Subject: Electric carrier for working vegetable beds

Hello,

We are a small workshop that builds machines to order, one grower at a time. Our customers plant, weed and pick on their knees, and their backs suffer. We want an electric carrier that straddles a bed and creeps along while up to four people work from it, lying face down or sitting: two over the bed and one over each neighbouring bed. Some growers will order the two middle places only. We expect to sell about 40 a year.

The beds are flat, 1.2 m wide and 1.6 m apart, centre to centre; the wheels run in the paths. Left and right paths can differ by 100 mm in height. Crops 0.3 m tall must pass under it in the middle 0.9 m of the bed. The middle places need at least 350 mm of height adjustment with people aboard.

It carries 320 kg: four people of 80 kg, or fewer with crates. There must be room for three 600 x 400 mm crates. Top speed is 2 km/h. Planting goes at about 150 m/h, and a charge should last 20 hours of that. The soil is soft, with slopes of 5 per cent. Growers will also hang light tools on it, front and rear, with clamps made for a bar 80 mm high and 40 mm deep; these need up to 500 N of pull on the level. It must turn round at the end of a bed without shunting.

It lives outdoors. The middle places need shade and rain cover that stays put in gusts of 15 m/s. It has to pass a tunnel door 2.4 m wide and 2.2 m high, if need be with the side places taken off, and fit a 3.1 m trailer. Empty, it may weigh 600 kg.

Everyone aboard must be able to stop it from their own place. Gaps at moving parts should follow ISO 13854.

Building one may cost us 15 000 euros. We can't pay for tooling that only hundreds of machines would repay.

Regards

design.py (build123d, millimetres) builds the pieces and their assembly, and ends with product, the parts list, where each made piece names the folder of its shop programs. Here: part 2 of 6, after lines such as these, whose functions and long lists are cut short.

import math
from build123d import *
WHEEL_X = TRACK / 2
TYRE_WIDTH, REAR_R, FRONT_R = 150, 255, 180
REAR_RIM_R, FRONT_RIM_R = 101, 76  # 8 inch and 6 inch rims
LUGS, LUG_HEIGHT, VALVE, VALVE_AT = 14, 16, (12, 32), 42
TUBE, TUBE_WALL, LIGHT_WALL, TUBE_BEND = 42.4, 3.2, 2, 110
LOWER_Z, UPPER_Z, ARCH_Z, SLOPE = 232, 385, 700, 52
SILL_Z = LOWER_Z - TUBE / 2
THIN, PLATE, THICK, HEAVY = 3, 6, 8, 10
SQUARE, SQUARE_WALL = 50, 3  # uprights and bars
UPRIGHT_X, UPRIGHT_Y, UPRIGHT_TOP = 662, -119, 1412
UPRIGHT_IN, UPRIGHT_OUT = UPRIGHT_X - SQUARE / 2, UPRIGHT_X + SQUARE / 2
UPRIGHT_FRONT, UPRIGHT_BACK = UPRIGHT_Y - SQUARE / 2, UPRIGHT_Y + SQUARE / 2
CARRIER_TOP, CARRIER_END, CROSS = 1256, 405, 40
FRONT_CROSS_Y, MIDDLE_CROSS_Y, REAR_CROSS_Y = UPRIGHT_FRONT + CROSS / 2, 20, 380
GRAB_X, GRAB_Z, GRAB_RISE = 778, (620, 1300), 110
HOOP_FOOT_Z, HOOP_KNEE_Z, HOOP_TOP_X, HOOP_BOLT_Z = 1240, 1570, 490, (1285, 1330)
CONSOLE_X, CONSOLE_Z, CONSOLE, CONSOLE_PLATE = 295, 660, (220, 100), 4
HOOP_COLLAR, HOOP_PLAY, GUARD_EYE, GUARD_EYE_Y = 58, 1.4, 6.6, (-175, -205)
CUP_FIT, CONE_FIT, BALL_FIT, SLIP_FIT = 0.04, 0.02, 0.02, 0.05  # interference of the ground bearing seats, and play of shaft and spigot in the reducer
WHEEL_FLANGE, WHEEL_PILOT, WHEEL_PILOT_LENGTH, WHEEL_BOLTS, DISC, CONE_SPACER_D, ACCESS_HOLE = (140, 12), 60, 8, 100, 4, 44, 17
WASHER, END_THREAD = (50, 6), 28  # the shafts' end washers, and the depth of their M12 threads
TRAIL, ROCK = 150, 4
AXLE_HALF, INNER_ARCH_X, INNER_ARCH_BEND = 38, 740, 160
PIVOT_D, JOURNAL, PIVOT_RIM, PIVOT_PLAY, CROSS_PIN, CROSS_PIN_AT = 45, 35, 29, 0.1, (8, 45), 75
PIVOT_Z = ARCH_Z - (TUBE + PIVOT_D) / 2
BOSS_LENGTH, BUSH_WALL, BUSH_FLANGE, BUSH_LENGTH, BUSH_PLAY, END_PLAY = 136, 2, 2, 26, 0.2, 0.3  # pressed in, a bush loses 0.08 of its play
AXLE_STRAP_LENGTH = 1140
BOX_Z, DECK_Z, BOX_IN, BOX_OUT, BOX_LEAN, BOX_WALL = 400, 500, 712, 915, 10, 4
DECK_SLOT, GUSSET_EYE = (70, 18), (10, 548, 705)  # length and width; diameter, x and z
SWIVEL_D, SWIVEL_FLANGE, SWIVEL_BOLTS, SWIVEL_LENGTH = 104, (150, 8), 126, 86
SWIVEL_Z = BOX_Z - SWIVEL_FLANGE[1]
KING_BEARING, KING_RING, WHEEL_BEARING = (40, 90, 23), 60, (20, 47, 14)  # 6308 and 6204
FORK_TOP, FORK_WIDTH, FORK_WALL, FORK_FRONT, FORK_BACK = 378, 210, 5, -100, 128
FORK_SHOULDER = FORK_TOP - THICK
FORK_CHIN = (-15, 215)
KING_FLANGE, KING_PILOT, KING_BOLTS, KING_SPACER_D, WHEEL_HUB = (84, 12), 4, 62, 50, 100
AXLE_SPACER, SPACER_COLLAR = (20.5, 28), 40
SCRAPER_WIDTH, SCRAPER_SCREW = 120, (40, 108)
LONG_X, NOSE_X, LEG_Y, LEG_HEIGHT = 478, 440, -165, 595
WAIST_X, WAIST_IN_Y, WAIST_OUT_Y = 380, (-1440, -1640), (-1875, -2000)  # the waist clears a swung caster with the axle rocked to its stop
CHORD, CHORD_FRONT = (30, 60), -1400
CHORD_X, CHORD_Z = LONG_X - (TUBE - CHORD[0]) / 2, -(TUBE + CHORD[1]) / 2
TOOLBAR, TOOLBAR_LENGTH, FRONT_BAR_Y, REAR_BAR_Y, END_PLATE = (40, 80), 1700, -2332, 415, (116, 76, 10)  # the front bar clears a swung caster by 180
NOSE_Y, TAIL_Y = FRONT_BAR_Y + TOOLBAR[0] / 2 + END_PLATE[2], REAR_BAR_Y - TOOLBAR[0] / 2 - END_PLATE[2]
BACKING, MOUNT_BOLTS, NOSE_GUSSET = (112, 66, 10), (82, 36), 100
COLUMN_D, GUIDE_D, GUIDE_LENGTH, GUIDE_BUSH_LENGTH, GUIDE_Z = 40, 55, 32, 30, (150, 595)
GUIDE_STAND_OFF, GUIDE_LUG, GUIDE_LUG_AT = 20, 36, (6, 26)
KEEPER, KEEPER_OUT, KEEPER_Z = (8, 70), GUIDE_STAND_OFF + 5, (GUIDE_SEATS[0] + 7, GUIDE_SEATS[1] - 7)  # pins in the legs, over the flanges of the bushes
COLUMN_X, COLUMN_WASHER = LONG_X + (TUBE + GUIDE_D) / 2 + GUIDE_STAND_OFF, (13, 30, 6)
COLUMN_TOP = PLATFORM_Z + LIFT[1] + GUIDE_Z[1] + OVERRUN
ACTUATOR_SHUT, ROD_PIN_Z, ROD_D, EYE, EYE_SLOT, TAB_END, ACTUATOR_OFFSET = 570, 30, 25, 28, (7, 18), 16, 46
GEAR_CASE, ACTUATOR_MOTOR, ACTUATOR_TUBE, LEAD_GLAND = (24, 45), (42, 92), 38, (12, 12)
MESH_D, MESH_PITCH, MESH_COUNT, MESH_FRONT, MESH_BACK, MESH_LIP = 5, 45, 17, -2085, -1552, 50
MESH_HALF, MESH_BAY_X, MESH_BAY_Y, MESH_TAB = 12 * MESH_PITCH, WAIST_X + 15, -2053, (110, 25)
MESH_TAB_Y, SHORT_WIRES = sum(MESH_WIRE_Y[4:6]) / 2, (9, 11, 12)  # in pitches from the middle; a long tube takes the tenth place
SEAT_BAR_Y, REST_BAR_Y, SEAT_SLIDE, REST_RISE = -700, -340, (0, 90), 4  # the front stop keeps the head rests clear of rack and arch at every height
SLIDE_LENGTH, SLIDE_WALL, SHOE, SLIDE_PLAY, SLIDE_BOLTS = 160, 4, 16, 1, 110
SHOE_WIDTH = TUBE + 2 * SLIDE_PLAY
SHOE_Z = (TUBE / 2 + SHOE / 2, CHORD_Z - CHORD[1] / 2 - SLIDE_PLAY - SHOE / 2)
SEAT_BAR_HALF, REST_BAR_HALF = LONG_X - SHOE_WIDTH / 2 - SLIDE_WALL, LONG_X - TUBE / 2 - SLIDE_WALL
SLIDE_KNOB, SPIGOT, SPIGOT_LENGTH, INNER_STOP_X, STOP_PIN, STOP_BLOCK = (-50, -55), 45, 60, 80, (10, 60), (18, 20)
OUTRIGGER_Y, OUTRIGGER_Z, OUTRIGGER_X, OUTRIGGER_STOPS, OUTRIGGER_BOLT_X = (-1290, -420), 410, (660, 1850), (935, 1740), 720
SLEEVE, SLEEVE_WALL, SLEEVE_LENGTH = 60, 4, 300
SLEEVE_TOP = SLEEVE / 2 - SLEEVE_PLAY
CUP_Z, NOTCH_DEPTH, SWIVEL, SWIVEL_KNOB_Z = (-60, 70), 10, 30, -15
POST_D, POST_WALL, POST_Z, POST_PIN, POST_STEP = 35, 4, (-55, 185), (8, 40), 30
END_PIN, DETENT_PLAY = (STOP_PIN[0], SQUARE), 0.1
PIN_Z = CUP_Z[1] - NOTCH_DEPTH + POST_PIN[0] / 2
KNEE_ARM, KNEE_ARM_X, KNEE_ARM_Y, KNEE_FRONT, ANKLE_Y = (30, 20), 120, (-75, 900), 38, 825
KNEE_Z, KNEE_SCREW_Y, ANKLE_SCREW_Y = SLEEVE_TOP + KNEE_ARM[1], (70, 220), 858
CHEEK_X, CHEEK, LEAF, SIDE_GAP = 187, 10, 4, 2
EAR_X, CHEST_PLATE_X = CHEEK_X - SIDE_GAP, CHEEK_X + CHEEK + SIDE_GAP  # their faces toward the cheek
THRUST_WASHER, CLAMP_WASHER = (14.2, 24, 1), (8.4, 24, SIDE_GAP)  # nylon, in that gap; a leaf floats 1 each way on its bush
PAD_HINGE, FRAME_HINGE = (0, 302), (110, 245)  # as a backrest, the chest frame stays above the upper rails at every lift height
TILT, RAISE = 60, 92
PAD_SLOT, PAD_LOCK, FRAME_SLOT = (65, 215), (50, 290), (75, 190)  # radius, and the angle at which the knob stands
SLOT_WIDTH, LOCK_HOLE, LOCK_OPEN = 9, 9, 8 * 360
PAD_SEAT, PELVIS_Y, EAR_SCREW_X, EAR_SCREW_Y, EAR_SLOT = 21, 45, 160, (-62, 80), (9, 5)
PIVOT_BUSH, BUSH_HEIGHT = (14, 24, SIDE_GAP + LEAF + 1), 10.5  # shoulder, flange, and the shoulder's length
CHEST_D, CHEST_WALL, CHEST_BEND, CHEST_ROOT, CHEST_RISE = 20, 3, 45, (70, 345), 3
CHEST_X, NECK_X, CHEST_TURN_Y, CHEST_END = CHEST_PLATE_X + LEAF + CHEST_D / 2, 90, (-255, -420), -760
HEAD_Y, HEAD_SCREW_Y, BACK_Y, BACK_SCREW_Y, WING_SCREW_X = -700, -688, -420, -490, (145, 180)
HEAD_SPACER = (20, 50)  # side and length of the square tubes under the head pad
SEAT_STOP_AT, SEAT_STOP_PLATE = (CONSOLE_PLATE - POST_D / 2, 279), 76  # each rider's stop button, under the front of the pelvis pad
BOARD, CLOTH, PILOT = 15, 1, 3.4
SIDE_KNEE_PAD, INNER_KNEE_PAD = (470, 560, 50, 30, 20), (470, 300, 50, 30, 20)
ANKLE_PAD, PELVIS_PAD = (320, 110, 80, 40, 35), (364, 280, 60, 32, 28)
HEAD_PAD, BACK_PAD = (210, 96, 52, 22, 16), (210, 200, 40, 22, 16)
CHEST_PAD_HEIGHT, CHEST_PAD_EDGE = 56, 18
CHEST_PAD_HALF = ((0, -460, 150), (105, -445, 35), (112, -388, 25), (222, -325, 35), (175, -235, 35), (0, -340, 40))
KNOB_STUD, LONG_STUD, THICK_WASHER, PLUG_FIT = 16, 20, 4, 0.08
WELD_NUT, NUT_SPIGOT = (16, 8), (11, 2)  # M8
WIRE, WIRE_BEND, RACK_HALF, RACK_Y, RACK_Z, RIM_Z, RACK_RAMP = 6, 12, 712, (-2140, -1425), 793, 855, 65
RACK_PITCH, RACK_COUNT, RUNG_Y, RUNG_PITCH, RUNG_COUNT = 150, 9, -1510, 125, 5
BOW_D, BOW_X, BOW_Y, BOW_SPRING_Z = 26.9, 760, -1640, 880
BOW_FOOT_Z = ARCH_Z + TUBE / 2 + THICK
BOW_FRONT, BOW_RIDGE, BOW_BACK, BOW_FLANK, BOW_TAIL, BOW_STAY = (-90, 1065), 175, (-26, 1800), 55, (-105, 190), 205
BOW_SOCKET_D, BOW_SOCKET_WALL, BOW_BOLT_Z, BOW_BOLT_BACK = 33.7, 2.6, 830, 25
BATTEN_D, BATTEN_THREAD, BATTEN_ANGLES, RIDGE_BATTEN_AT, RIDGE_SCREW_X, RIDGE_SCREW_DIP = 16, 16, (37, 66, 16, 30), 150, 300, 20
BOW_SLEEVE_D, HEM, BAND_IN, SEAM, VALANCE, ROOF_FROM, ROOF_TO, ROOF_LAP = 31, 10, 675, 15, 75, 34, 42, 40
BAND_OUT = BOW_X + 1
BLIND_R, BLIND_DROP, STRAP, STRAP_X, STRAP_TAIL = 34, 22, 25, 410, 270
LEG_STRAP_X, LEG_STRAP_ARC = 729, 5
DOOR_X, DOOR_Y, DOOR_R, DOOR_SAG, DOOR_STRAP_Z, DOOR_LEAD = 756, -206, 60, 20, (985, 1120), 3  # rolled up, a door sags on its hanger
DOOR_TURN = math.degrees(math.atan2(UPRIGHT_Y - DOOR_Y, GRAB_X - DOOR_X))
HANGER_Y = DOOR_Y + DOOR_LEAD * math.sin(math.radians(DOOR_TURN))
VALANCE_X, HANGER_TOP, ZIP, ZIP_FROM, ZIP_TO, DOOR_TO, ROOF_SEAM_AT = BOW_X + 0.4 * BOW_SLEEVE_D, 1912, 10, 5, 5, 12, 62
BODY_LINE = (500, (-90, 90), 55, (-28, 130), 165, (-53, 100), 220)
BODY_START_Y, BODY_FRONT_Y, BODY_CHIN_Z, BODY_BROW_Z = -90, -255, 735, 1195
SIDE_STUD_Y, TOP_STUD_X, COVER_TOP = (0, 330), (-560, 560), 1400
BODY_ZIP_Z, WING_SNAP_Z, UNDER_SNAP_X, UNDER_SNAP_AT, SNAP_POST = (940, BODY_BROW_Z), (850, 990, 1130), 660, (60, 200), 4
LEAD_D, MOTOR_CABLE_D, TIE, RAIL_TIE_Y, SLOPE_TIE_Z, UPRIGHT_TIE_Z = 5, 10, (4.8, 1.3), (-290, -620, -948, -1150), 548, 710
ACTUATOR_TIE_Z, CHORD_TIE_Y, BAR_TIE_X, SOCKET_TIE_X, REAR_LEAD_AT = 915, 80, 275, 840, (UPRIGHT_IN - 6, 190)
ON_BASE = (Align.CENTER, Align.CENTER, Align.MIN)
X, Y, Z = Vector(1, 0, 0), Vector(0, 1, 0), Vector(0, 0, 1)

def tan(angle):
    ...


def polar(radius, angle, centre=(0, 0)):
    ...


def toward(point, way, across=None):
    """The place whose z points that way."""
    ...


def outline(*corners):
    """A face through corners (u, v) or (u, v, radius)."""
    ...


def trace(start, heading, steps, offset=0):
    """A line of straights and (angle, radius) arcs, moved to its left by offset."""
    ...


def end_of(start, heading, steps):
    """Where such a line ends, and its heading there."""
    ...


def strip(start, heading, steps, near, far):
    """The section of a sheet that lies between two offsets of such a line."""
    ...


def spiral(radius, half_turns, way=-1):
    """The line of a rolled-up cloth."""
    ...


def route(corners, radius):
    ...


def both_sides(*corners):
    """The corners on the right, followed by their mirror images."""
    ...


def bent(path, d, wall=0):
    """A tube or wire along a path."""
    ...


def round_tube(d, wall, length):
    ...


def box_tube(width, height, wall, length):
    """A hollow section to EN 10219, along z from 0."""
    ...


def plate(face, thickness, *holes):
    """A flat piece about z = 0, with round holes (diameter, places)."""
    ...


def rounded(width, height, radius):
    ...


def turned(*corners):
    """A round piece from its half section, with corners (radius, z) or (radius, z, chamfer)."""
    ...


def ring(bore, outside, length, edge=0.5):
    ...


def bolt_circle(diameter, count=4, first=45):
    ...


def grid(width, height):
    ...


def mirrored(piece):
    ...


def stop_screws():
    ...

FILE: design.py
def make_right_rear_tyre():
    """Its lugs point forward on top."""
    half, crown = TYRE_WIDTH / 2, REAR_R - LUG_HEIGHT
    with BuildPart() as envelope:
        with BuildSketch(Plane.XZ):
            add(outline((crown - 40, -half), (REAR_R, -half, 18), (REAR_R, half, 18), (crown - 40, half)))
        revolve(axis=Axis.Z)
    with BuildPart() as tyre:
        for side in (1, -1):
            with Locations(*[Rot(0, 0, 360 * (k + (side < 0) / 2) / LUGS) * Pos(crown - 5, 0, side * 36) * Rot(side * 35, 0, 0) for k in range(LUGS)]):
                Box(60, 24, 108)
        add(envelope.part, mode=Mode.INTERSECT)
        with BuildSketch(Plane.XZ):
            add(outline((REAR_RIM_R, -58), (REAR_RIM_R + 11, -58), (150, 2 - half, 60), (crown, 2 - half, 40), (crown, half - 2, 40), (150, half - 2, 60), (REAR_RIM_R + 11, 58), (REAR_RIM_R, 58)))
        revolve(axis=Axis.Z)
    return tyre.part


def make_left_rear_tyre():
    return mirrored(make_right_rear_tyre())


def make_right_rear_rim():
    seat, face = REAR_RIM_R, WHEEL_FLANGE[1]
    with BuildPart() as rim:
        add(turned((WHEEL_PILOT / 2 + 0.1, face), (70, face), (seat - 12, face + 14), (seat - 3, face + 14), (seat - 3, -61), (seat + 11, -61), (seat + 11, -58), (seat, -58), (seat, 58), (seat + 11, 58), (seat + 11, 61),
                   (seat - 3, 61), (seat - 3, face + 14 + DISC), (seat - 13, face + 14 + DISC), (69, face + DISC), (WHEEL_PILOT / 2 + 0.1, face + DISC)))
        with Locations(*bolt_circle(WHEEL_BOLTS, first=0)):
            Hole(13.5 / 2)
        with Locations(*bolt_circle(WHEEL_BOLTS)):
            Hole(10 / 2)
        with Locations(toward((0, 1.5 - seat, VALVE_AT), Y * 4 + Z)):
            add(turned((0, 0), (VALVE[0] / 2, 0), (VALVE[0] / 2 - 2, VALVE[1] - 10), (4.5, VALVE[1] - 10), (4.5, VALVE[1], 1), (0, VALVE[1])))
    return rim.part


def make_left_rear_rim():
    return mirrored(make_right_rear_rim())


# ======================================================================== Front axle and casters


def axle_arch_path(half, radius):
    return route(both_sides((half, DECK_Z), (half, ARCH_Z)), radius)


def make_outer_axle_arch():
    return bent(axle_arch_path(WHEEL_X, TUBE_BEND), TUBE, TUBE_WALL)


def make_inner_axle_arch():
    return bent(axle_arch_path(INNER_ARCH_X, INNER_ARCH_BEND), TUBE, TUBE_WALL)


def make_axle_strap():
    """Two of them close the gap between the arches, flush with their tops and undersides, and make a box beam of them."""
    half = AXLE_HALF - math.sqrt(PLATE * (TUBE - PLATE))
    return plate(rounded(AXLE_STRAP_LENGTH, 2 * half, 15), PLATE)


def box_half(z):
    """Half the room between a caster box's two leaning gussets, which touch the arches."""
    return AXLE_HALF + TUBE / 2 / math.cos(math.radians(BOX_LEAN)) + (ARCH_Z - z) * tan(BOX_LEAN)


def make_axle_gusset():
    corners = [(BOX_IN, BOX_Z, 4), (BOX_OUT, BOX_Z, 4), (BOX_OUT, DECK_Z - 35, 10), (BOX_OUT - 45, DECK_Z + 3, 10), (775, DECK_Z + 3, 15), (585, ARCH_Z + 28, 10), (505, ARCH_Z + 28, 4)]
    (eye, *at), lean = GUSSET_EYE, math.cos(math.radians(BOX_LEAN))
    return plate(outline(*[(x, (z - BOX_Z) / lean, r) for x, z, r in corners]), BOX_WALL, (eye, [(at[0], (at[1] - BOX_Z) / lean)]))


def make_caster_floor():
    half, inside, outside = box_half(BOX_Z + THICK), BOX_IN + 2 - WHEEL_X, BOX_OUT - 2 - BOX_WALL - WHEEL_X
    return plate(outline((inside, -half), (outside, -half), (outside, half), (inside, half)), THICK, (SWIVEL_D + 0.4, [(0, 0)]), (8, bolt_circle(SWIVEL_BOLTS)))


def make_caster_deck():
    """The top and the outer wall of a caster box; z runs along the machine."""
    half, bend = box_half(DECK_Z), 2 * BOX_WALL
    steps = [200, (-40, bend), 50, (-50, bend)]
    corner = end_of((0, DECK_Z), 0, steps)[0]
    outside = BOX_OUT - 2
    with BuildPart() as deck:
        extrude(strip((outside - corner.X, DECK_Z), 0, [*steps, 1], -BOX_WALL, 0), half, both=True)
        with BuildSketch(Plane.ZY.offset(-outside)):
            add(outline(*both_sides((half, corner.Y - 1), (box_half(corner.Y - 16), corner.Y - 16), (box_half(BOX_Z), BOX_Z))))
        extrude(amount=BOX_WALL)
        middle, heading = end_of((outside - corner.X, DECK_Z), 0, [*steps[:2], steps[2] / 2])
        with BuildSketch(Plane(middle, x_dir=Z, z_dir=Y.rotate(Axis.Z, heading))):
            SlotOverall(*DECK_SLOT)
        extrude(amount=-BOX_WALL, mode=Mode.SUBTRACT)
    return deck.part


def make_pivot_plate():
    top = ARCH_Z + 25 - PIVOT_Z
    return plate(outline(*both_sides((36, -PIVOT_RIM, 10), (93, top - 25, 10), (93, top, 5))), PLATE, (PIVOT_D + 0.4, [(0, 0)]))


def make_pivot_boss():
    """It is bored after welding."""
    return ring(JOURNAL + 2 * BUSH_WALL, PIVOT_D, BOSS_LENGTH)


def flanged_bush(bore, length):
    """The flange's underside lies on z = 0."""
    inside, outside, depth = (bore + BUSH_PLAY) / 2, (bore + PLUG_FIT) / 2 + BUSH_WALL, BUSH_FLANGE - length
    return turned((inside, depth), (outside, depth, 1), (outside, 0), (bore / 2 + 6, 0), (bore / 2 + 6, BUSH_FLANGE), (inside, BUSH_FLANGE))


def make_pivot_bush():
    return flanged_bush(JOURNAL, BUSH_LENGTH)


def make_swivel_housing():
    (flange_d, flange), (_, ring_d, width) = SWIVEL_FLANGE, KING_BEARING
    seat = ring_d - BALL_FIT
    with BuildPart() as housing:
        add(turned((seat / 2, 0, 0.5), (flange_d / 2, 0, 0.5), (flange_d / 2, flange, 0.5), (SWIVEL_D / 2, flange), (SWIVEL_D / 2, SWIVEL_LENGTH, 1), (seat / 2, SWIVEL_LENGTH, 0.5),
                   (seat / 2, SWIVEL_LENGTH - width), (ring_d / 2 - 3, SWIVEL_LENGTH - width), (ring_d / 2 - 3, width), (seat / 2, width)))
        with Locations(*bolt_circle(SWIVEL_BOLTS)):
            Hole(9 / 2)
    return housing.part


def make_kingpin():
    """Its flange's underside lies on z = 0; the pilot below centres the fork."""
    (flange_d, flange), shoulder = KING_FLANGE, SWIVEL_Z - FORK_TOP
    top, journal = shoulder + SWIVEL_LENGTH - 0.5, KING_BEARING[0] / 2
    with BuildPart() as kingpin:
        add(turned((0, -KING_PILOT), (journal, -KING_PILOT, 0.5), (journal, 0), (flange_d / 2, 0, 0.5), (flange_d / 2, flange, 0.5), (journal + 4, flange), (journal + 4, shoulder), (journal, shoulder), (journal, top, 1), (0, top)))
        with Locations((0, 0, top)):
            Hole(12 / 2, END_THREAD)
        with Locations(*bolt_circle(KING_BOLTS)):
            Hole(8 / 2)
    return kingpin.part


def make_kingpin_spacer():
    return ring(KING_BEARING[0] + 0.5, KING_SPACER_D, SWIVEL_LENGTH - 2 * KING_BEARING[2])


def make_kingpin_bearing_inner():
    return ring(KING_BEARING[0], KING_RING, KING_BEARING[2])


def make_kingpin_bearing_outer():
    return ring(KING_RING + 0.1, *KING_BEARING[1:])


def make_fork_crown():
    """The swivel's axis is z."""
    face = outline(*both_sides((FORK_WIDTH / 2, FORK_FRONT), (FORK_WIDTH / 2, FORK_BACK)))
    return plate(face, THICK, (KING_BEARING[0] + 0.4, [(0, 0)]), (9, bolt_circle(KING_BOLTS)), (6, both_sides(SCRAPER_SCREW)))


def make_fork_leg():
    with BuildPart() as leg:
        with BuildSketch():
            add(outline((FORK_FRONT, FORK_SHOULDER), (*FORK_CHIN, 10), (TRAIL - 3, FRONT_R - 35, 20), (TRAIL + 55, FRONT_R - 17, 12), (FORK_BACK, FORK_SHOULDER)))
            add(outline((92, 335, 8), (-35, 335, 8), (12, 255, 8), (135, 215, 8)), mode=Mode.SUBTRACT)
            with Locations((TRAIL, FRONT_R)):
                Circle(20.5 / 2, mode=Mode.SUBTRACT)
        extrude(amount=FORK_WALL / 2, both=True)
    return leg.part


def fork_edge():
    """The sloping front edge of a fork's leg, from its top."""
    top = Vector(0, FORK_FRONT, FORK_SHOULDER)
    return top, Vector(0, *FORK_CHIN) - top


def make_fork_brow():
    half, length = FORK_WIDTH / 2, fork_edge()[1].length - 5
    return plate(outline(*both_sides((half, 8, 6), (half, -length, 4), (half - 20, -length, 4), (half - 20, -42, 10))), BOX_WALL)


def make_scraper():
    x, y = SCRAPER_SCREW
    with BuildPart() as scraper:
        extrude(Plane.YZ * strip((y - 18, 0), 0, [110, (-90, THIN), 20], 0, THIN), SCRAPER_WIDTH / 2, both=True)
        with BuildSketch():
            with Locations((x, y), (-x, y)):
                SlotOverall(14, 6.6, rotation=90)
        extrude(amount=THIN, mode=Mode.SUBTRACT)
    return scraper.part


def make_front_tyre():
    half, seat = TYRE_WIDTH / 2, FRONT_RIM_R
    with BuildPart() as tyre:
        with BuildSketch(Plane.XZ):
            add(outline((seat, -52), (seat + 12, -52), (110, -half, 35), (FRONT_R, -half, 45), (FRONT_R, half, 45), (110, half, 35), (seat + 12, 52), (seat, 52)))
            with Locations(*[(FRONT_R, side * z) for side in (1, -1) for z in (9, 27)]):
                Rectangle(10, 4, mode=Mode.SUBTRACT)
            with Locations(*[(FRONT_R - drop, side * z) for side in (1, -1) for z, drop in ((45, 3), (61, 12))]):
                Rectangle(12, 4, mode=Mode.SUBTRACT)
        revolve(axis=Axis.Z)
    return tyre.part


def make_front_rim():
    """One bearing goes in to its shoulder; the other seat is deeper, and its bearing stops on the spacer."""
    seat, end, bore, width = FRONT_RIM_R, WHEEL_HUB / 2, (WHEEL_BEARING[1] - BALL_FIT) / 2, WHEEL_BEARING[2]
    half = [(bore, end, 0.5), (bore + 4, end), (bore + 4, 22), (seat - 20, 3), (seat - 3, 20), (seat - 3, 55), (seat + 12, 55), (seat + 12, 52), (seat, 52)]
    near, far = end - width - 0.5, width - end
    return turned((bore - 3, near), (bore, near), *half, *[(r, -z, *edge) for r, z, *edge in half[::-1]], (bore, far), (bore - 3, far))


def make_wheel_bearing_inner():
    return ring(WHEEL_BEARING[0], 28.6, WHEEL_BEARING[2], 0.3)


def make_wheel_bearing_outer():
    return ring(28.8, *WHEEL_BEARING[1:], 0.3)


def make_hub_spacer():
    """Its waist centres it in the hub, and its noses bear on the inner rings alone."""
    (bore, nose), waist, length = (d / 2 for d in AXLE_SPACER), SPACER_COLLAR / 2, WHEEL_HUB - 2 * WHEEL_BEARING[2]
    return turned((bore, 0, 0.5), (nose, 0, 0.3), (nose, 3), (waist, 3, 1), (waist, length - 3, 1), (nose, length - 3), (nose, length, 0.3), (bore, length, 0.5))


def make_fork_spacer():
    return ring(*AXLE_SPACER, (FORK_WIDTH - WHEEL_HUB) / 2 - FORK_WALL)


# ======================================================================== Lifting platform


def long_tube_path(side):
    plan = zip((LONG_X, LONG_X, WAIST_X, WAIST_X, NOSE_X, NOSE_X), (LEG_Y, *WAIST_IN_Y, *WAIST_OUT_Y, NOSE_Y))
    corners = [(LONG_X, LEG_Y, LEG_HEIGHT), *[(x, y, 0) for x, y in plan]]
    return route([(side * x, y, z) for x, y, z in corners], TUBE_BEND)


def long_tube(side):
    with BuildPart() as tube:
        add(bent(long_tube_path(side), TUBE, TUBE_WALL))
        with Locations((side * WAIST_X, MESH_TAB_Y, TUBE / 2)):
            Hole(6.6 / 2, TUBE)
        with Locations(*[toward((side * LONG_X, LEG_Y, z), X) for z in KEEPER_Z]):
            Hole(KEEPER[0] / 2, TUBE)
    return tube.part


def make_right_long_tube():
    return long_tube(1)


def make_left_long_tube():
    return long_tube(-1)


def slide_stop_y():
    reach = (SLIDE_LENGTH + STOP_BLOCK[1]) / 2
    return SEAT_BAR_Y + SEAT_SLIDE[0] - reach, SEAT_BAR_Y + SEAT_SLIDE[1] + reach


def make_lower_chord():
    return box_tube(*CHORD, SQUARE_WALL, TAIL_Y - CHORD_FRONT)


def make_slide_stop():
    return plate(rounded(*STOP_BLOCK, 2), PLATE)


def make_platform_web():
    """Fills the corner behind a long tube's bend, and takes the actuator's rod."""
    back, sole, bend_y = LEG_Y + TUBE / 2, -TUBE / 2, LEG_Y - TUBE_BEND
    with BuildPart() as web:
        with BuildSketch():
            add(outline((bend_y + 50, sole), (MIDDLE_CROSS_Y + 45, sole), (MIDDLE_CROSS_Y + 20, ROD_PIN_Z + TAB_END, 10), (-15, ROD_PIN_Z + TAB_END, 10), (-15, GUIDE_Z[0] + 40, 40),
                        (back + 25, GUIDE_Z[1], 8), (back, GUIDE_Z[1]), (back, TUBE_BEND), (bend_y + 50, TUBE_BEND)))
            with Locations((bend_y, TUBE_BEND)):
                Circle(TUBE_BEND + TUBE / 2, mode=Mode.SUBTRACT)
            with Locations((MIDDLE_CROSS_Y, ROD_PIN_Z)):
                Circle(10.2 / 2, mode=Mode.SUBTRACT)
        extrude(amount=PLATE / 2, both=True)
    return web.part


def make_guide_housing():
    """Each pair is bored in line after welding."""
    return ring(COLUMN_D + 2 * BUSH_WALL, GUIDE_D, GUIDE_LENGTH)


def make_guide_lug():
    """Two of them saddle a leg, at the origin, and hold a guide housing off it."""
    reach = COLUMN_X - LONG_X
    return plate(Pos(reach / 2, 0) * Rectangle(reach, GUIDE_LUG), PLATE, (TUBE, [(0, 0)]), (GUIDE_D, [(reach, 0)]))


def make_guide_bush():
    return flanged_bush(COLUMN_D, GUIDE_BUSH_LENGTH)


def make_guide_column():
    length = COLUMN_TOP + THICK + 2 - SILL_Z
    with BuildPart() as column:
        Cylinder(COLUMN_D / 2, length, align=ON_BASE)
        chamfer(column.edges().filter_by(GeomType.CIRCLE), 1)
        Hole(12 / 2, END_THREAD)
    return column.part


def make_column_washer():
    return ring(*COLUMN_WASHER, 0.3)


def make_toolbar_plate():
    width, height, thickness = END_PLATE
    return plate(rounded(width, height, 10), thickness, (10, [(0, 0)]), (11, grid(*MOUNT_BOLTS)))


def make_toolbar_backing():
    """It is pushed in from the bar's end, and its five screws clamp the bar's wall on a toolbar plate."""
    width, height, thickness = BACKING
    return plate(rounded(width, height, 5), thickness, (11, [(0, 0)]), (10, grid(*MOUNT_BOLTS)))


def make_toolbar_gusset():
    return plate(outline((0, -34), (NOSE_GUSSET, -14, 5), (NOSE_GUSSET, 14, 5), (0, 34)), BOX_WALL)


def toolbar(mount_x):
    """Each mount has five screws through the wall toward the platform; the middle one goes in by a hole in the other wall."""
    with BuildPart() as bar:
        add(box_tube(*TOOLBAR, SQUARE_WALL, TOOLBAR_LENGTH))
        for side, d, places in ((1, 11, [(0, 0), *grid(*MOUNT_BOLTS)]), (-1, 18, [(0, 0)])):
            with Locations(*[toward((side * TOOLBAR[0] / 2, v, TOOLBAR_LENGTH / 2 + x + u), X) for x in (mount_x, -mount_x) for u, v in places]):
                Hole(d / 2, 2 * SQUARE_WALL)
    return bar.part


def make_front_toolbar():
    return toolbar(NOSE_X)


def make_rear_toolbar():
    return toolbar(CHORD_X)


def make_rest_bar():
    return box_tube(SQUARE, SQUARE, LIGHT_WALL, 2 * REST_BAR_HALF)


def make_rest_plate():
    return plate(outline((-40, -70, 10), (40, -70, 10), (40, 36, 10), (-40, 36, 10)), SLIDE_WALL)


def make_actuator_housing():
    """The origin is its pin, along y; the rod points to +z and the motor lies at -x."""
    (low, gear), (motor_d, motor), (slot, throat), top = GEAR_CASE, ACTUATOR_MOTOR, EYE_SLOT, ACTUATOR_SHUT - 22
    with BuildPart() as housing:
        with BuildSketch(Plane.XY.offset(low)):
            with Locations((-ACTUATOR_OFFSET / 2, 0)):
                SlotCenterToCenter(ACTUATOR_OFFSET, 52)
        extrude(amount=gear)
        Box(EYE, EYE, low, align=ON_BASE)
        Cylinder(EYE / 2, EYE, rotation=(90, 0, 0))
        Cylinder(10.2 / 2, EYE, rotation=(90, 0, 0), mode=Mode.SUBTRACT)
        Box(EYE, slot, 2 * throat, mode=Mode.SUBTRACT)
        with Locations((0, 0, low)):
            Cylinder(ACTUATOR_TUBE / 2, top - low, align=ON_BASE)
        with Locations((-ACTUATOR_OFFSET, 0, low + gear)):
            Cylinder(motor_d / 2, motor, align=ON_BASE)
            Cylinder(LEAD_GLAND[0] / 2, motor + LEAD_GLAND[1], align=ON_BASE)
        with Locations((-ACTUATOR_OFFSET - 26, 0, low + gear / 2)):
            Cylinder(9, 10, rotation=(0, 90, 0))  # cap of the hand crank's socket
        with Locations((0, 0, low + gear - 2)):
            Cylinder(ROD_D / 2 + 0.15, top, align=ON_BASE, mode=Mode.SUBTRACT)
    return housing.part


def make_actuator_rod():
    """The origin is its pin, along y."""
    with BuildPart() as rod:
        add(turned((0, -500), (ROD_D / 2, -500), (ROD_D / 2, ROD_D / 2, 2), (0, ROD_D / 2)))
        Cylinder(10.2 / 2, 2 * ROD_D, rotation=(90, 0, 0), mode=Mode.SUBTRACT)
        Box(2 * ROD_D, EYE_SLOT[0], 2 * EYE_SLOT[1], mode=Mode.SUBTRACT)
    return rod.part


def mesh_wire_path(end_y):
    return route([(end_y - MESH_FRONT, 0), (0, 0), (0, -MESH_LIP)], 1.5 * MESH_D)


def make_grid_wire():
    return bent(mesh_wire_path(MESH_BACK), MESH_D)


def make_short_grid_wire():
    return bent(mesh_wire_path(MESH_BAY_Y), MESH_D)


def straight_wire(half):
    with BuildPart() as wire:
        Cylinder(MESH_D / 2, 2 * half)
    return wire.part


def make_grid_cross_wire():
    return straight_wire(MESH_BAY_X)


def make_grid_edge_wire():
    return straight_wire(MESH_HALF + MESH_D)


def make_grid_tab():
    """It lies on a long tube, and reaches in under two wires."""
    return plate(Pos(MESH_BAY_X - WAIST_X - MESH_TAB[0] / 2, 0) * rounded(*MESH_TAB, 5), MESH_D, (6.6, [(0, 0)]))


def make_seat_bar():
    with BuildPart() as bar:
        add(box_tube(SQUARE, SQUARE, LIGHT_WALL, 2 * SEAT_BAR_HALF))
        with Locations(*[toward((0, 0, SEAT_BAR_HALF + x), X) for x in (INNER_STOP_X, -INNER_STOP_X)]):
            Hole(STOP_PIN[0] / 2)
    return bar.part


def make_slide_cheek():
    low, high, half = SHOE_Z[1] - 10, SHOE_Z[0] + 10, SLIDE_LENGTH / 2
    bolts = [(side * SLIDE_BOLTS / 2, z) for side in (1, -1) for z in SHOE_Z]
    return plate(outline((-half, low, 8), (half, low, 8), (half, high, 8), (-half, high, 8)), SLIDE_WALL, (6.6, bolts), (NUT_SPIGOT[0], [SLIDE_KNOB]))


def shoe_outline():
    return rounded(SHOE_WIDTH, SLIDE_LENGTH, 3)


def make_slide_shoe():
    with BuildPart() as shoe:
        extrude(shoe_outline(), SHOE / 2, both=True)
        with Locations(*[toward((0, side * SLIDE_BOLTS / 2, 0), X) for side in (1, -1)]):
            Hole(6.6 / 2)
    return shoe.part


def make_slide_spigot():
    return box_tube(SPIGOT, SPIGOT, LIGHT_WALL, SPIGOT_LENGTH)


def make_outrigger_bar():
    root, tip = OUTRIGGER_X
    with BuildPart() as bar:
        add(box_tube(SQUARE, SQUARE, SQUARE_WALL, tip - root))
        with Locations(toward((0, 0, OUTRIGGER_BOLT_X - root), X)):
            Hole(12.5 / 2)
        with Locations(toward((0, 0, OUTRIGGER_STOPS[0] - root), X)):
            Hole(STOP_PIN[0] / 2)
        with Locations(*[toward((0, 0, x - root), X) for x in (OUTRIGGER_STOPS[1], tip - 30)]):
            Hole((END_PIN[0] + DETENT_PLAY) / 2)
    return bar.part


# ======================================================================== Seats


def make_seat_sleeve():
    with BuildPart() as sleeve:
        add(box_tube(SLEEVE, SLEEVE, SLEEVE_WALL, SLEEVE_LENGTH))
        with Locations(toward((0, -SLEEVE / 2, SLEEVE_LENGTH / 2), -Y)):
            Hole(NUT_SPIGOT[0] / 2, 2 * SLEEVE_WALL)
    return sleeve.part


def make_seat_socket():
    """Two notches in its rim take the post's pin, either way round."""
    low, high = CUP_Z
    with BuildPart() as socket:
        with Locations((0, 0, low)):
            add(round_tube(TUBE, TUBE_WALL, high - low))
        with BuildSketch(Plane.XY.offset(high)):
            for angle in (-SWIVEL, -SWIVEL / 2, 0, SWIVEL / 2, SWIVEL):
                Rectangle(2 * TUBE, POST_PIN[0] + 0.1, rotation=angle)
        extrude(amount=-NOTCH_DEPTH, mode=Mode.SUBTRACT)
        with Locations(toward((0, TUBE / 2, SWIVEL_KNOB_Z), Y)):
            Hole(NUT_SPIGOT[0] / 2, 2 * TUBE_WALL)
    return socket.part


def make_knee_arm():
    front, back = KNEE_ARM_Y
    with BuildPart() as arm:
        add(box_tube(*KNEE_ARM, LIGHT_WALL, back - front))
        for side, d in ((-1, 5), (1, 11)):  # the screws bear on the upper wall
            with Locations(*[toward((0, side * KNEE_ARM[1] / 2, y - front), Y) for y in (*KNEE_SCREW_Y, ANKLE_SCREW_Y)]):
                Hole(d / 2, 2 * LIGHT_WALL)
    return arm.part


def make_knee_plate():
    half, (width, height) = SIDE_KNEE_PAD[0] / 2, KNEE_ARM
    with BuildPart() as knee_plate:
        with BuildSketch():
            add(outline(*both_sides((half, SLEEVE_TOP - 2, 5), (half, KNEE_Z + 18, 5))))
            with Locations((KNEE_ARM_X, SLEEVE_TOP), (-KNEE_ARM_X, SLEEVE_TOP)):
                RectangleRounded(width + 0.4, 2 * height, 3, mode=Mode.SUBTRACT)
        extrude(amount=THIN / 2, both=True)
    return knee_plate.part


def make_seat_post():
    low, high = POST_Z
    with BuildPart() as post:
        with Locations((0, 0, low)):
            add(round_tube(POST_D, POST_WALL, high - low))
        with Locations(*[toward((0, 0, PIN_Z + k * POST_STEP), X) for k in (-1, 0, 1)]):
            Hole((POST_PIN[0] + DETENT_PLAY) / 2)
    return post.part


def make_seat_beam():
    return box_tube(POST_D, POST_D, LIGHT_WALL, 2 * CHEEK_X)


def make_seat_gusset():
    top = POST_Z[1]
    return plate(outline(*both_sides((30, top - 60, 10), (75, top - 5, 10), (75, top + 26, 4))), THIN)


def make_seat_stop_plate():
    """It stands on the seat beam; the origin lies behind the stop button, and x points up."""
    foot, half = POST_Z[1] + POST_D - SEAT_STOP_AT[1], SEAT_STOP_PLATE / 2
    return plate(outline((foot, -half), (half - 2, -half, 8), (half - 2, half, 8), (foot, half)), CONSOLE_PLATE, (4, stop_screws()))


def knob_places():
    return polar(*PAD_SLOT, PAD_HINGE), polar(*FRAME_SLOT, FRAME_HINGE)


def make_seat_cheek():
    face = outline((18, 326, 15), (-20, 326, 15), (-76, 266, 15), (-28, 215, 20), (-28, 176, 10), (30, 176, 20), (134, 226, 18), (128, 270, 18), (36, 250, 20))
    radius, level = PAD_LOCK
    return plate(face, CHEEK, (8, [PAD_HINGE, FRAME_HINGE, *knob_places()]), (LOCK_HOLE, [polar(radius, level - tilt, PAD_HINGE) for tilt in (0, TILT / 2, TILT)]))


def make_hinge_bush():
    shoulder, flange_d, length = PIVOT_BUSH
    return turned((4.25, 0), (shoulder / 2, 0, 0.3), (shoulder / 2, length), (flange_d / 2, length), (flange_d / 2, BUSH_HEIGHT, 0.5), (4.25, BUSH_HEIGHT))


def make_thrust_washer():
    return ring(*THRUST_WASHER, 0.1)


def make_clamp_washer():
    return ring(*CLAMP_WASHER, 0.1)


def clamp_slot(centre, radius, first, sweep_angle):
    """A curved slot for a knob's stud; the stud meets its ends at both ends of the travel."""
    short = math.degrees(((SLOT_WIDTH - 8) / 2 - 0.05) / radius)
    with BuildSketch() as slot:
        SlotArc(CenterArc(centre, radius, first + short, sweep_angle - 2 * short), SLOT_WIDTH)
    return slot.sketch

def pad_ear(opening):
    """The origin is the pad's hinge, with the pad level."""
    front, back, top = -75, 100, PAD_SEAT - 2 * LEAF
    with BuildPart() as ear:
        section = strip((EAR_X, top - 1), 90, [1, (90, 2 * LEAF), 34], 0, LEAF)
        extrude(Plane.XZ.offset(-back) * section, back - front)
        with BuildSketch(Plane.YZ.offset(EAR_X - LEAF)):
            add(outline((front, top), (front, -45, 20), (-35, -80, 30), (22, -80, 15), (back, 0, 10), (back, top)))
            add(opening, mode=Mode.SUBTRACT)
            Circle(PIVOT_BUSH[0] / 2 + 0.15, mode=Mode.SUBTRACT)
        extrude(amount=LEAF)
        with BuildSketch(Plane.XY.offset(PAD_SEAT)):  # the slots set the ears to the welded post
            with Locations(*[(EAR_SCREW_X, y) for y in EAR_SCREW_Y]):
                SlotOverall(*EAR_SLOT)
        extrude(amount=-LEAF, mode=Mode.SUBTRACT)
    return ear.part


def make_right_pad_ear():
    """A knob in its nut enters one of the cheek's three holes, and locks the pad level, half tilted or tilted."""
    return pad_ear(Pos(*polar(*PAD_LOCK)) * Circle(NUT_SPIGOT[0] / 2))


def make_left_pad_ear():
    """Its slot ends the pad's travel, and its knob clamps the lock's play away."""
    return mirrored(pad_ear(clamp_slot((0, 0), *PAD_SLOT, TILT)))


def chest_frame_path():
    return route(both_sides((CHEST_X, 0), (CHEST_X, CHEST_TURN_Y[0]), (NECK_X, CHEST_TURN_Y[1]), (NECK_X, CHEST_END)), CHEST_BEND)


def wing_screws():
    wide, narrow = CHEST_TURN_Y
    return both_sides(*[(x, wide + (narrow - wide) * (CHEST_X - x) / (CHEST_X - NECK_X)) for x in WING_SCREW_X])


def make_chest_frame():
    with BuildPart() as frame:
        add(bent(chest_frame_path(), CHEST_D, CHEST_WALL))
        with Locations(*wing_screws(), *both_sides((NECK_X, HEAD_SCREW_Y), (NECK_X, BACK_SCREW_Y))):
            Hole(5 / 2)
    return frame.part


def make_head_spacer():
    side, length = HEAD_SPACER
    with BuildPart() as spacer:
        add(box_tube(side, side, LIGHT_WALL, length))
        with Locations(toward((0, 0, length / 2), Y)):
            Hole(5 / 2)
    return spacer.part


def make_chest_plate():
    """Prone or as a backrest, the rider presses an end of its slot on the knob's stud; the clamp only holds the rest's own weight."""
    with BuildPart() as side_plate:
        with BuildSketch():
            add(outline((145, 150, 20), (132, 258, 30), (72, 354, 6), (-135, 365, 6), (-138, 343, 6), (49, 150, 20)))
            add(outline((52, 326, 6), (-2, 329, 6), (38, 255, 6), (75, 262, 6)), mode=Mode.SUBTRACT)
            add(outline((-24, 330, 6), (-92, 333, 6), (8, 238, 6), (20, 247, 4)), mode=Mode.SUBTRACT)
            add(clamp_slot(FRAME_HINGE, *FRAME_SLOT, RAISE), mode=Mode.SUBTRACT)
            with Locations(FRAME_HINGE):
                Circle(PIVOT_BUSH[0] / 2 + 0.15, mode=Mode.SUBTRACT)
        extrude(amount=LEAF / 2, both=True)
    return side_plate.part


def pad_form(pad):
    """Outline, height and edge radius of a square pad."""
    width, length, height, corner, edge = pad
    return rounded(width, length, corner), height, edge


def chest_pad_form():
    return outline(*both_sides(*CHEST_PAD_HALF)), CHEST_PAD_HEIGHT, CHEST_PAD_EDGE


def cushion(form, bottom, grown=0):
    face, height, edge = form
    with BuildPart() as body:
        with BuildSketch(Plane.XY.offset(bottom)):
            add(face)
            if grown:
                offset(amount=grown)
        extrude(amount=height + grown - bottom)
        fillet(body.edges().group_by(Axis.Z)[-1], edge + grown)
    return body.part


def pad_board(form, screws):
    with BuildPart() as board:
        extrude(form[0], BOARD)
        with Locations(*screws):
            Hole(PILOT / 2)
    return board.part


def pad_cover(form):
    with BuildPart() as cover:
        add(cushion(form, 0, CLOTH))
        add(cushion(form, -1), mode=Mode.SUBTRACT)
    return cover.part


def knee_pad_y(pad):
    return KNEE_FRONT + CLOTH + pad[1] / 2


def knee_board(pad):
    return pad_board(pad_form(pad), both_sides(*[(KNEE_ARM_X, y - knee_pad_y(pad)) for y in KNEE_SCREW_Y]))


def make_side_knee_board():
    return knee_board(SIDE_KNEE_PAD)


def make_side_knee_foam():
    return cushion(pad_form(SIDE_KNEE_PAD), BOARD)


def make_side_knee_cover():
    return pad_cover(pad_form(SIDE_KNEE_PAD))


def make_inner_knee_board():
    return knee_board(INNER_KNEE_PAD)


def make_inner_knee_foam():
    return cushion(pad_form(INNER_KNEE_PAD), BOARD)


def make_inner_knee_cover():
    return pad_cover(pad_form(INNER_KNEE_PAD))


def make_ankle_board():
    return pad_board(pad_form(ANKLE_PAD), both_sides((KNEE_ARM_X, ANKLE_SCREW_Y - ANKLE_Y)))


def make_ankle_foam():
    return cushion(pad_form(ANKLE_PAD), BOARD)


def make_ankle_cover():
    return pad_cover(pad_form(ANKLE_PAD))


def make_pelvis_board():
    return pad_board(pad_form(PELVIS_PAD), both_sides(*[(EAR_SCREW_X, y - PELVIS_Y) for y in EAR_SCREW_Y]))


def make_pelvis_foam():
    return cushion(pad_form(PELVIS_PAD), BOARD)


def make_pelvis_cover():
    return pad_cover(pad_form(PELVIS_PAD))


def make_chest_board():
    return pad_board(chest_pad_form(), wing_screws())


def make_chest_foam():
    return cushion(chest_pad_form(), BOARD)


def make_chest_cover():
    return pad_cover(chest_pad_form())


def make_head_board():
    return pad_board(pad_form(HEAD_PAD), both_sides((NECK_X, HEAD_SCREW_Y - HEAD_Y)))


def make_head_foam():
    return cushion(pad_form(HEAD_PAD), BOARD)


def make_head_cover():
    return pad_cover(pad_form(HEAD_PAD))


def make_back_board():
    return pad_board(pad_form(BACK_PAD), both_sides((NECK_X, BACK_SCREW_Y - BACK_Y)))


def make_back_foam():
    return cushion(pad_form(BACK_PAD), BOARD)


def make_back_cover():
    return pad_cover(pad_form(BACK_PAD))


# ======================================================================== Crate rack


def rack_rim_path():
    (front, back), low = RACK_Y, RACK_Z + WIRE / 2
    return route(both_sides((0.25, front, low), (RACK_HALF, front, low), (RACK_HALF, front + RACK_RAMP, RIM_Z), (RACK_HALF, back, RIM_Z)), WIRE_BEND)


def make_rack_rim():
    return bent(rack_rim_path(), WIRE)


def rack_wire_path():
    (front, back), z = RACK_Y, RACK_Z + 1.5 * WIRE
    return route([(front - WIRE / 2, z), (back - WIRE, z), (back - WIRE, RIM_Z + WIRE / 2)], WIRE_BEND)


def make_rack_wire():
    return bent(rack_wire_path(), WIRE)


def rack_rung_path():
    return route(both_sides((RACK_HALF - WIRE, RIM_Z + WIRE / 2), (RACK_HALF - WIRE, RACK_Z + WIRE / 2)), WIRE_BEND)


def make_rack_rung():
    return bent(rack_rung_path(), WIRE)


def make_rack_tab():
    return plate(rounded(RACK_PITCH + 30, 25, 5), WIRE, (6.6, [(0, 0)]))


# ======================================================================== Hoop and canopy; sections are drawn in (y, z)

BOW_FOOT, BOW_SPRING = (BOW_Y, BOW_FOOT_Z), (BOW_Y, BOW_SPRING_Z)
BOW_LINE = [BOW_SPRING_Z - BOW_FOOT_Z, BOW_FRONT, BOW_RIDGE, BOW_BACK, BOW_FLANK, BOW_TAIL, BOW_STAY]
ROOF_START = (BOW_Y, BOW_SPRING_Z - HEM)
ROOF_LINE = [HEM, BOW_FRONT, BOW_RIDGE, BOW_BACK, BOW_FLANK, (-ROOF_TO, BOW_TAIL[1])]
BAND_UNDER = BOW_SLEEVE_D / 2  # how far the cloth lies outside the bows' centre line


def bow_path():
    return trace(BOW_FOOT, 90, BOW_LINE)


def bow_bolt_place():
    return end_of(BOW_FOOT, 90, [*BOW_LINE[:-1], BOW_STAY - BOW_BOLT_BACK])[0]


def batten_places():
    """The ridge batten first, then the others from the front."""
    low, high, back, tail = BATTEN_ANGLES
    lines = [[BOW_FRONT, RIDGE_BATTEN_AT], [(-low, BOW_FRONT[1])], [(-high, BOW_FRONT[1])], [*BOW_LINE[1:3], (-back, BOW_BACK[1])], [*BOW_LINE[1:5], (-tail, BOW_TAIL[1])]]
    return [end_of(BOW_SPRING, 90, line)[0] for line in lines]


def hoop_top():
    """The hoop's top bar lies against the ridge batten."""
    return polar((TUBE + BATTEN_D) / 2, -RIDGE_SCREW_DIP, tuple(batten_places()[0]))


def hoop_path():
    return route(both_sides((UPRIGHT_X, UPRIGHT_Y, HOOP_FOOT_Z), (UPRIGHT_X, UPRIGHT_Y, HOOP_KNEE_Z), (HOOP_TOP_X, *hoop_top())), TUBE_BEND)


def ridge_screw_way():
    return Vector(0, *polar(1, -RIDGE_SCREW_DIP))


def make_hoop():
    with BuildPart() as hoop:
        add(bent(hoop_path(), TUBE, LIGHT_WALL))
        with Locations(*[toward((side * UPRIGHT_X, UPRIGHT_Y, z), Y) for side in (1, -1) for z in HOOP_BOLT_Z]):
            Hole(10.5 / 2, TUBE)
        with Locations(*[toward((side * RIDGE_SCREW_X, *hoop_top()), ridge_screw_way()) for side in (1, -1)]):
            Hole(6.6 / 2, TUBE)
    return hoop.part


def make_hoop_collar():
    """The hoop stands on these while its bolts go in."""
    return plate(Circle(HOOP_COLLAR / 2), HEAVY, (TUBE + 0.4, [(0, 0)]))


def make_bow():
    with BuildPart() as bow:
        add(bent(bow_path(), BOW_D, LIGHT_WALL))
        with Locations((BOW_Y, BOW_BOLT_Z), bow_bolt_place(), *batten_places()):
            Hole(6.6 / 2)
    return bow.part


def make_bow_sleeve():
    with BuildPart() as sleeve:
        add(bent(trace(ROOF_START, 90, ROOF_LINE), BOW_SLEEVE_D, 1.9))
        with Locations(*batten_places()):
            Hole(BATTEN_D / 2 + 0.5)
    return sleeve.part


def make_batten():
    length = 2 * BOW_X - BOW_D
    with BuildPart() as batten:
        Cylinder(BATTEN_D / 2, length)
        with Locations((0, 0, length / 2), (0, 0, -length / 2)):
            Hole(6 / 2, BATTEN_THREAD)
    return batten.part


def make_ridge_batten():
    with BuildPart() as batten:
        add(make_batten())
        with Locations(*[toward((0, 0, side * RIDGE_SCREW_X), X) for side in (1, -1)]):
            Hole(6 / 2)
    return batten.part


def cloth(start, heading, steps, under, width):
    """A length of cloth along a line, which lies at under to its left."""
    with BuildPart() as piece:
        extrude(strip(start, heading, steps, under, under + CLOTH), width / 2, both=True)
    return piece.part


def roof_panel_line():
    """The middle panel runs out straight at both ends, where the blinds are sewn to it."""
    start, heading = end_of(BOW_SPRING, 90, [(-ROOF_FROM, BOW_FRONT[1])])
    return start - X.rotate(Axis.Z, heading) * ROOF_LAP, heading, [ROOF_LAP, (BOW_FRONT[0] + ROOF_FROM, BOW_FRONT[1]), *ROOF_LINE[2:], ROOF_LAP]


def make_roof_panel():
    return cloth(*roof_panel_line(), BAND_UNDER + CLOTH, 2 * (BAND_IN + SEAM))


def make_roof_seam():
    """The tape over the roof's cross seam."""
    return cloth(*end_of(BOW_SPRING, 90, [(-ROOF_SEAM_AT, BOW_FRONT[1]), -2]), [2, (-1, BOW_FRONT[1]), 2], BAND_UNDER + 2 * CLOTH, 2 * (BAND_IN + SEAM))


def make_roof_band():
    return cloth(ROOF_START, 90, ROOF_LINE, BAND_UNDER, BAND_OUT - BAND_IN)


def make_valance():
    return plate(strip(ROOF_START, 90, ROOF_LINE, -VALANCE, -0.6 * BAND_UNDER), CLOTH)


def door_line(first, last):
    """The bow beside a door, from so many degrees into its front arc to so many into its back arc."""
    return *end_of(BOW_SPRING, 90, [(-first, BOW_FRONT[1])]), [(BOW_FRONT[0] + first, BOW_FRONT[1]), BOW_RIDGE, (-last, BOW_BACK[1])]


def make_valance_zip():
    """The half of a door's zip that runs along the valance, from the door's front corner to its hanger."""
    return plate(strip(*door_line(ZIP_FROM, ZIP_TO), -VALANCE - ZIP, -VALANCE), CLOTH)


def make_blind():
    """The origin is the roof's edge, on its underside; x runs away from the roof."""
    return cloth((5 - ROOF_LAP, 0), 0, [ROOF_LAP - 5 + BLIND_DROP, *spiral(BLIND_R, 7)], -CLOTH, 2 * BAND_IN - 10)


def make_blind_strap():
    """A loop from the roof's edge round the roll and back up to its root, which the buckle opens."""
    return cloth((-ROOF_LAP, 0), 0, [ROOF_LAP + BLIND_DROP, (-180, BLIND_R), BLIND_R, (-90, 8), 2 * BLIND_R - 8 - CLOTH], CLOTH, STRAP)


def make_strap_tail():
    return cloth((4, 0), 0, [BLIND_DROP - 4, (-ROOF_FROM, BLIND_R), STRAP_TAIL], 2 * CLOTH, STRAP)


def make_leg_strap():
    """It comes down from a roof band and is turned back through the slot in the bow arm."""
    foot = BOW_FOOT_Z - THICK
    return cloth((BOW_Y, foot), 90, [BOW_SPRING_Z - foot, (-LEG_STRAP_ARC, BOW_FRONT[1]), 50], BAND_UNDER + CLOTH, STRAP)


def make_buckle():
    with BuildPart() as buckle:
        with BuildSketch(Plane.XZ):
            RectangleRounded(44, STRAP + 6, 5)
            with Locations((-17, 0), (17, 0)):
                Rectangle(3.5, STRAP + 1, mode=Mode.SUBTRACT)
            with Locations((2, STRAP / 2 + 5), (2, -STRAP / 2 - 5)):
                Ellipse(9, 5, mode=Mode.SUBTRACT)
        extrude(amount=-8)
    return buckle.part


def door_foot():
    """The height of a shut door's lower edge, where both halves of its zip start."""
    return (trace(*door_line(ZIP_FROM, ZIP_TO), -VALANCE - ZIP) @ 0).Y


def door_roll():
    """A door is rolled up from its front corner, and laps behind its hanger."""
    return (0, DOOR_R), 0, [DOOR_LEAD, *spiral(DOOR_R, 10)]


def rolled_up(line, inset, beside):
    """A line of the shut door, at inset from the bow, as it lies beside the rolled cloth; z = 0 is its lower edge."""
    roll, foot, count = trace(*door_roll(), -CLOTH / 2), door_foot(), 120
    lap, points = DOOR_LEAD + math.radians(90 + DOOR_TURN) * (DOOR_R - CLOTH / 2), []
    for point in trace(*line, -inset).positions([k / count for k in range(count + 1)]):
        at = (lap + HANGER_Y - point.X) / roll.length
        points.append(roll @ at + Z.cross(roll % at) * beside + Z * (point.Y - foot))
    return Edge.make_spline(points, parameters=range(count + 1))


def make_right_side_door():
    """Its upper edge is cut to the bow."""
    rims = [rolled_up(door_line(ZIP_FROM - 1, DOOR_TO), VALANCE + 2 * ZIP, side * CLOTH) for side in (1, -1)]
    with BuildPart() as side_door:
        extrude(strip(*door_roll(), -CLOTH, 0), BOW_FRONT[1])
        add(Solid.extrude(Face.make_surface_from_curves(*rims), -Z * BOW_FRONT[1]), mode=Mode.INTERSECT)
    return side_door.part


def make_left_side_door():
    return mirrored(make_right_side_door())


def make_right_door_zip():
    """It runs along the door's upper edge, and is as long as the valance's half."""
    rims = [rolled_up(door_line(ZIP_FROM, ZIP_TO), VALANCE + widths * ZIP, side * CLOTH / 2) for widths, side in ((1, 1), (2, 1), (2, -1), (1, -1))]
    ends = [[Edge.make_line(rims[a] @ end, rims[b] @ end) for a, b in ((0, 1), (3, 2))] for end in (0, 1)]
    with BuildPart() as half:
        add(Solid(Shell([Face.make_surface_from_curves(*edges) for edges in (*zip(rims, rims[1:] + rims[:1]), *ends)])))
    return half.part


def make_left_door_zip():
    return mirrored(make_right_door_zip())


def make_door_hanger():
    """It is sewn to the valance and to the door's rear edge, and carries the roll."""
    inside, slant, bend = VALANCE_X + CLOTH, 60, 6
    across = polar(DOOR_LEAD, DOOR_TURN)[0] + DOOR_X + DOOR_R - inside - 2 * (bend - polar(bend, slant)[0])
    return cloth((inside, HANGER_TOP), -90, [25, (slant, bend), across / polar(1, slant)[1], (-slant, bend), 80], 0, STRAP)


def make_door_strap():
    """A loop round the door's roll, at the origin, and the grab rail, along x from it."""
    apart = math.dist((DOOR_X, DOOR_Y), (GRAB_X, UPRIGHT_Y))
    big, small = DOOR_R + 1.2, TUBE / 2
    lean = math.degrees(math.asin((big - small) / apart))
    straight = apart * math.cos(math.radians(lean))
    steps = [straight / 2 - 0.5, (lean * 2 - 180, small), straight, (-90 - lean, big), 2, (-90 - lean, big), straight / 2 - 2.5]
    return cloth(polar(straight / 2 + 0.5, -lean, polar(big, 90 - lean)), -lean, steps, 0, STRAP)


# ======================================================================== Rear body


def under_snaps():
    """Their places on the underside, in the wrap's own section."""
    ends = [end_of((BODY_START_Y, CARRIER_TOP), 0, [*BODY_LINE[:-1], at]) for at in UNDER_SNAP_AT]
    return [Pos(point + Z * side * UNDER_SNAP_X) * Rot(0, 0, heading) * toward(Y * CLOTH, Y) for side in (1, -1) for point, heading in ends]


def make_body_wrap():
    """Top, back and underside; its top is the flap over the battery."""
    with BuildPart() as wrap:
        add(cloth((BODY_START_Y, CARRIER_TOP), 0, BODY_LINE, 0, 2 * (UPRIGHT_OUT + CLOTH)))
        with Locations(*[(BODY_START_Y, CARRIER_TOP, side * UPRIGHT_X) for side in (1, -1)]):
            Box(2 * (CARRIER_END + 2 - BODY_START_Y), 10, SQUARE + 4, mode=Mode.SUBTRACT)
        with Locations((BODY_START_Y, CARRIER_TOP, REAR_LEAD_AT[0])):  # the way of the rear stop button's leads
            Box(2 * (REAR_LEAD_AT[1] + LEAD_D - BODY_START_Y), 10, 2 * LEAD_D, mode=Mode.SUBTRACT)
        with Locations(*[toward((y, CARRIER_TOP, x), Y) for y in (MIDDLE_CROSS_Y, REAR_CROSS_Y) for x in TOP_STUD_X]):
            Hole(5 / 2, 3 * CLOTH)
        with Locations(*under_snaps()):
            Hole(SNAP_POST / 2, 3 * CLOTH)
    return wrap.part


def make_body_side():
    line = trace((BODY_START_Y, CARRIER_TOP), 0, BODY_LINE)
    with BuildSketch() as face:
        with BuildLine():
            add(line)
            Polyline(line @ 1, (BODY_FRONT_Y + ZIP, BODY_CHIN_Z), (BODY_FRONT_Y + ZIP, BODY_BROW_Z), (UPRIGHT_FRONT, CARRIER_TOP), line @ 0)
        make_face()
    return plate(face.sketch, CLOTH, (5, [(y, CARRIER_TOP - SQUARE / 2) for y in SIDE_STUD_Y]))


def make_side_band():
    return plate(outline((BODY_FRONT_Y, 1118), (490, 1182), (480, 1205), (BODY_FRONT_Y, 1142)), CLOTH)
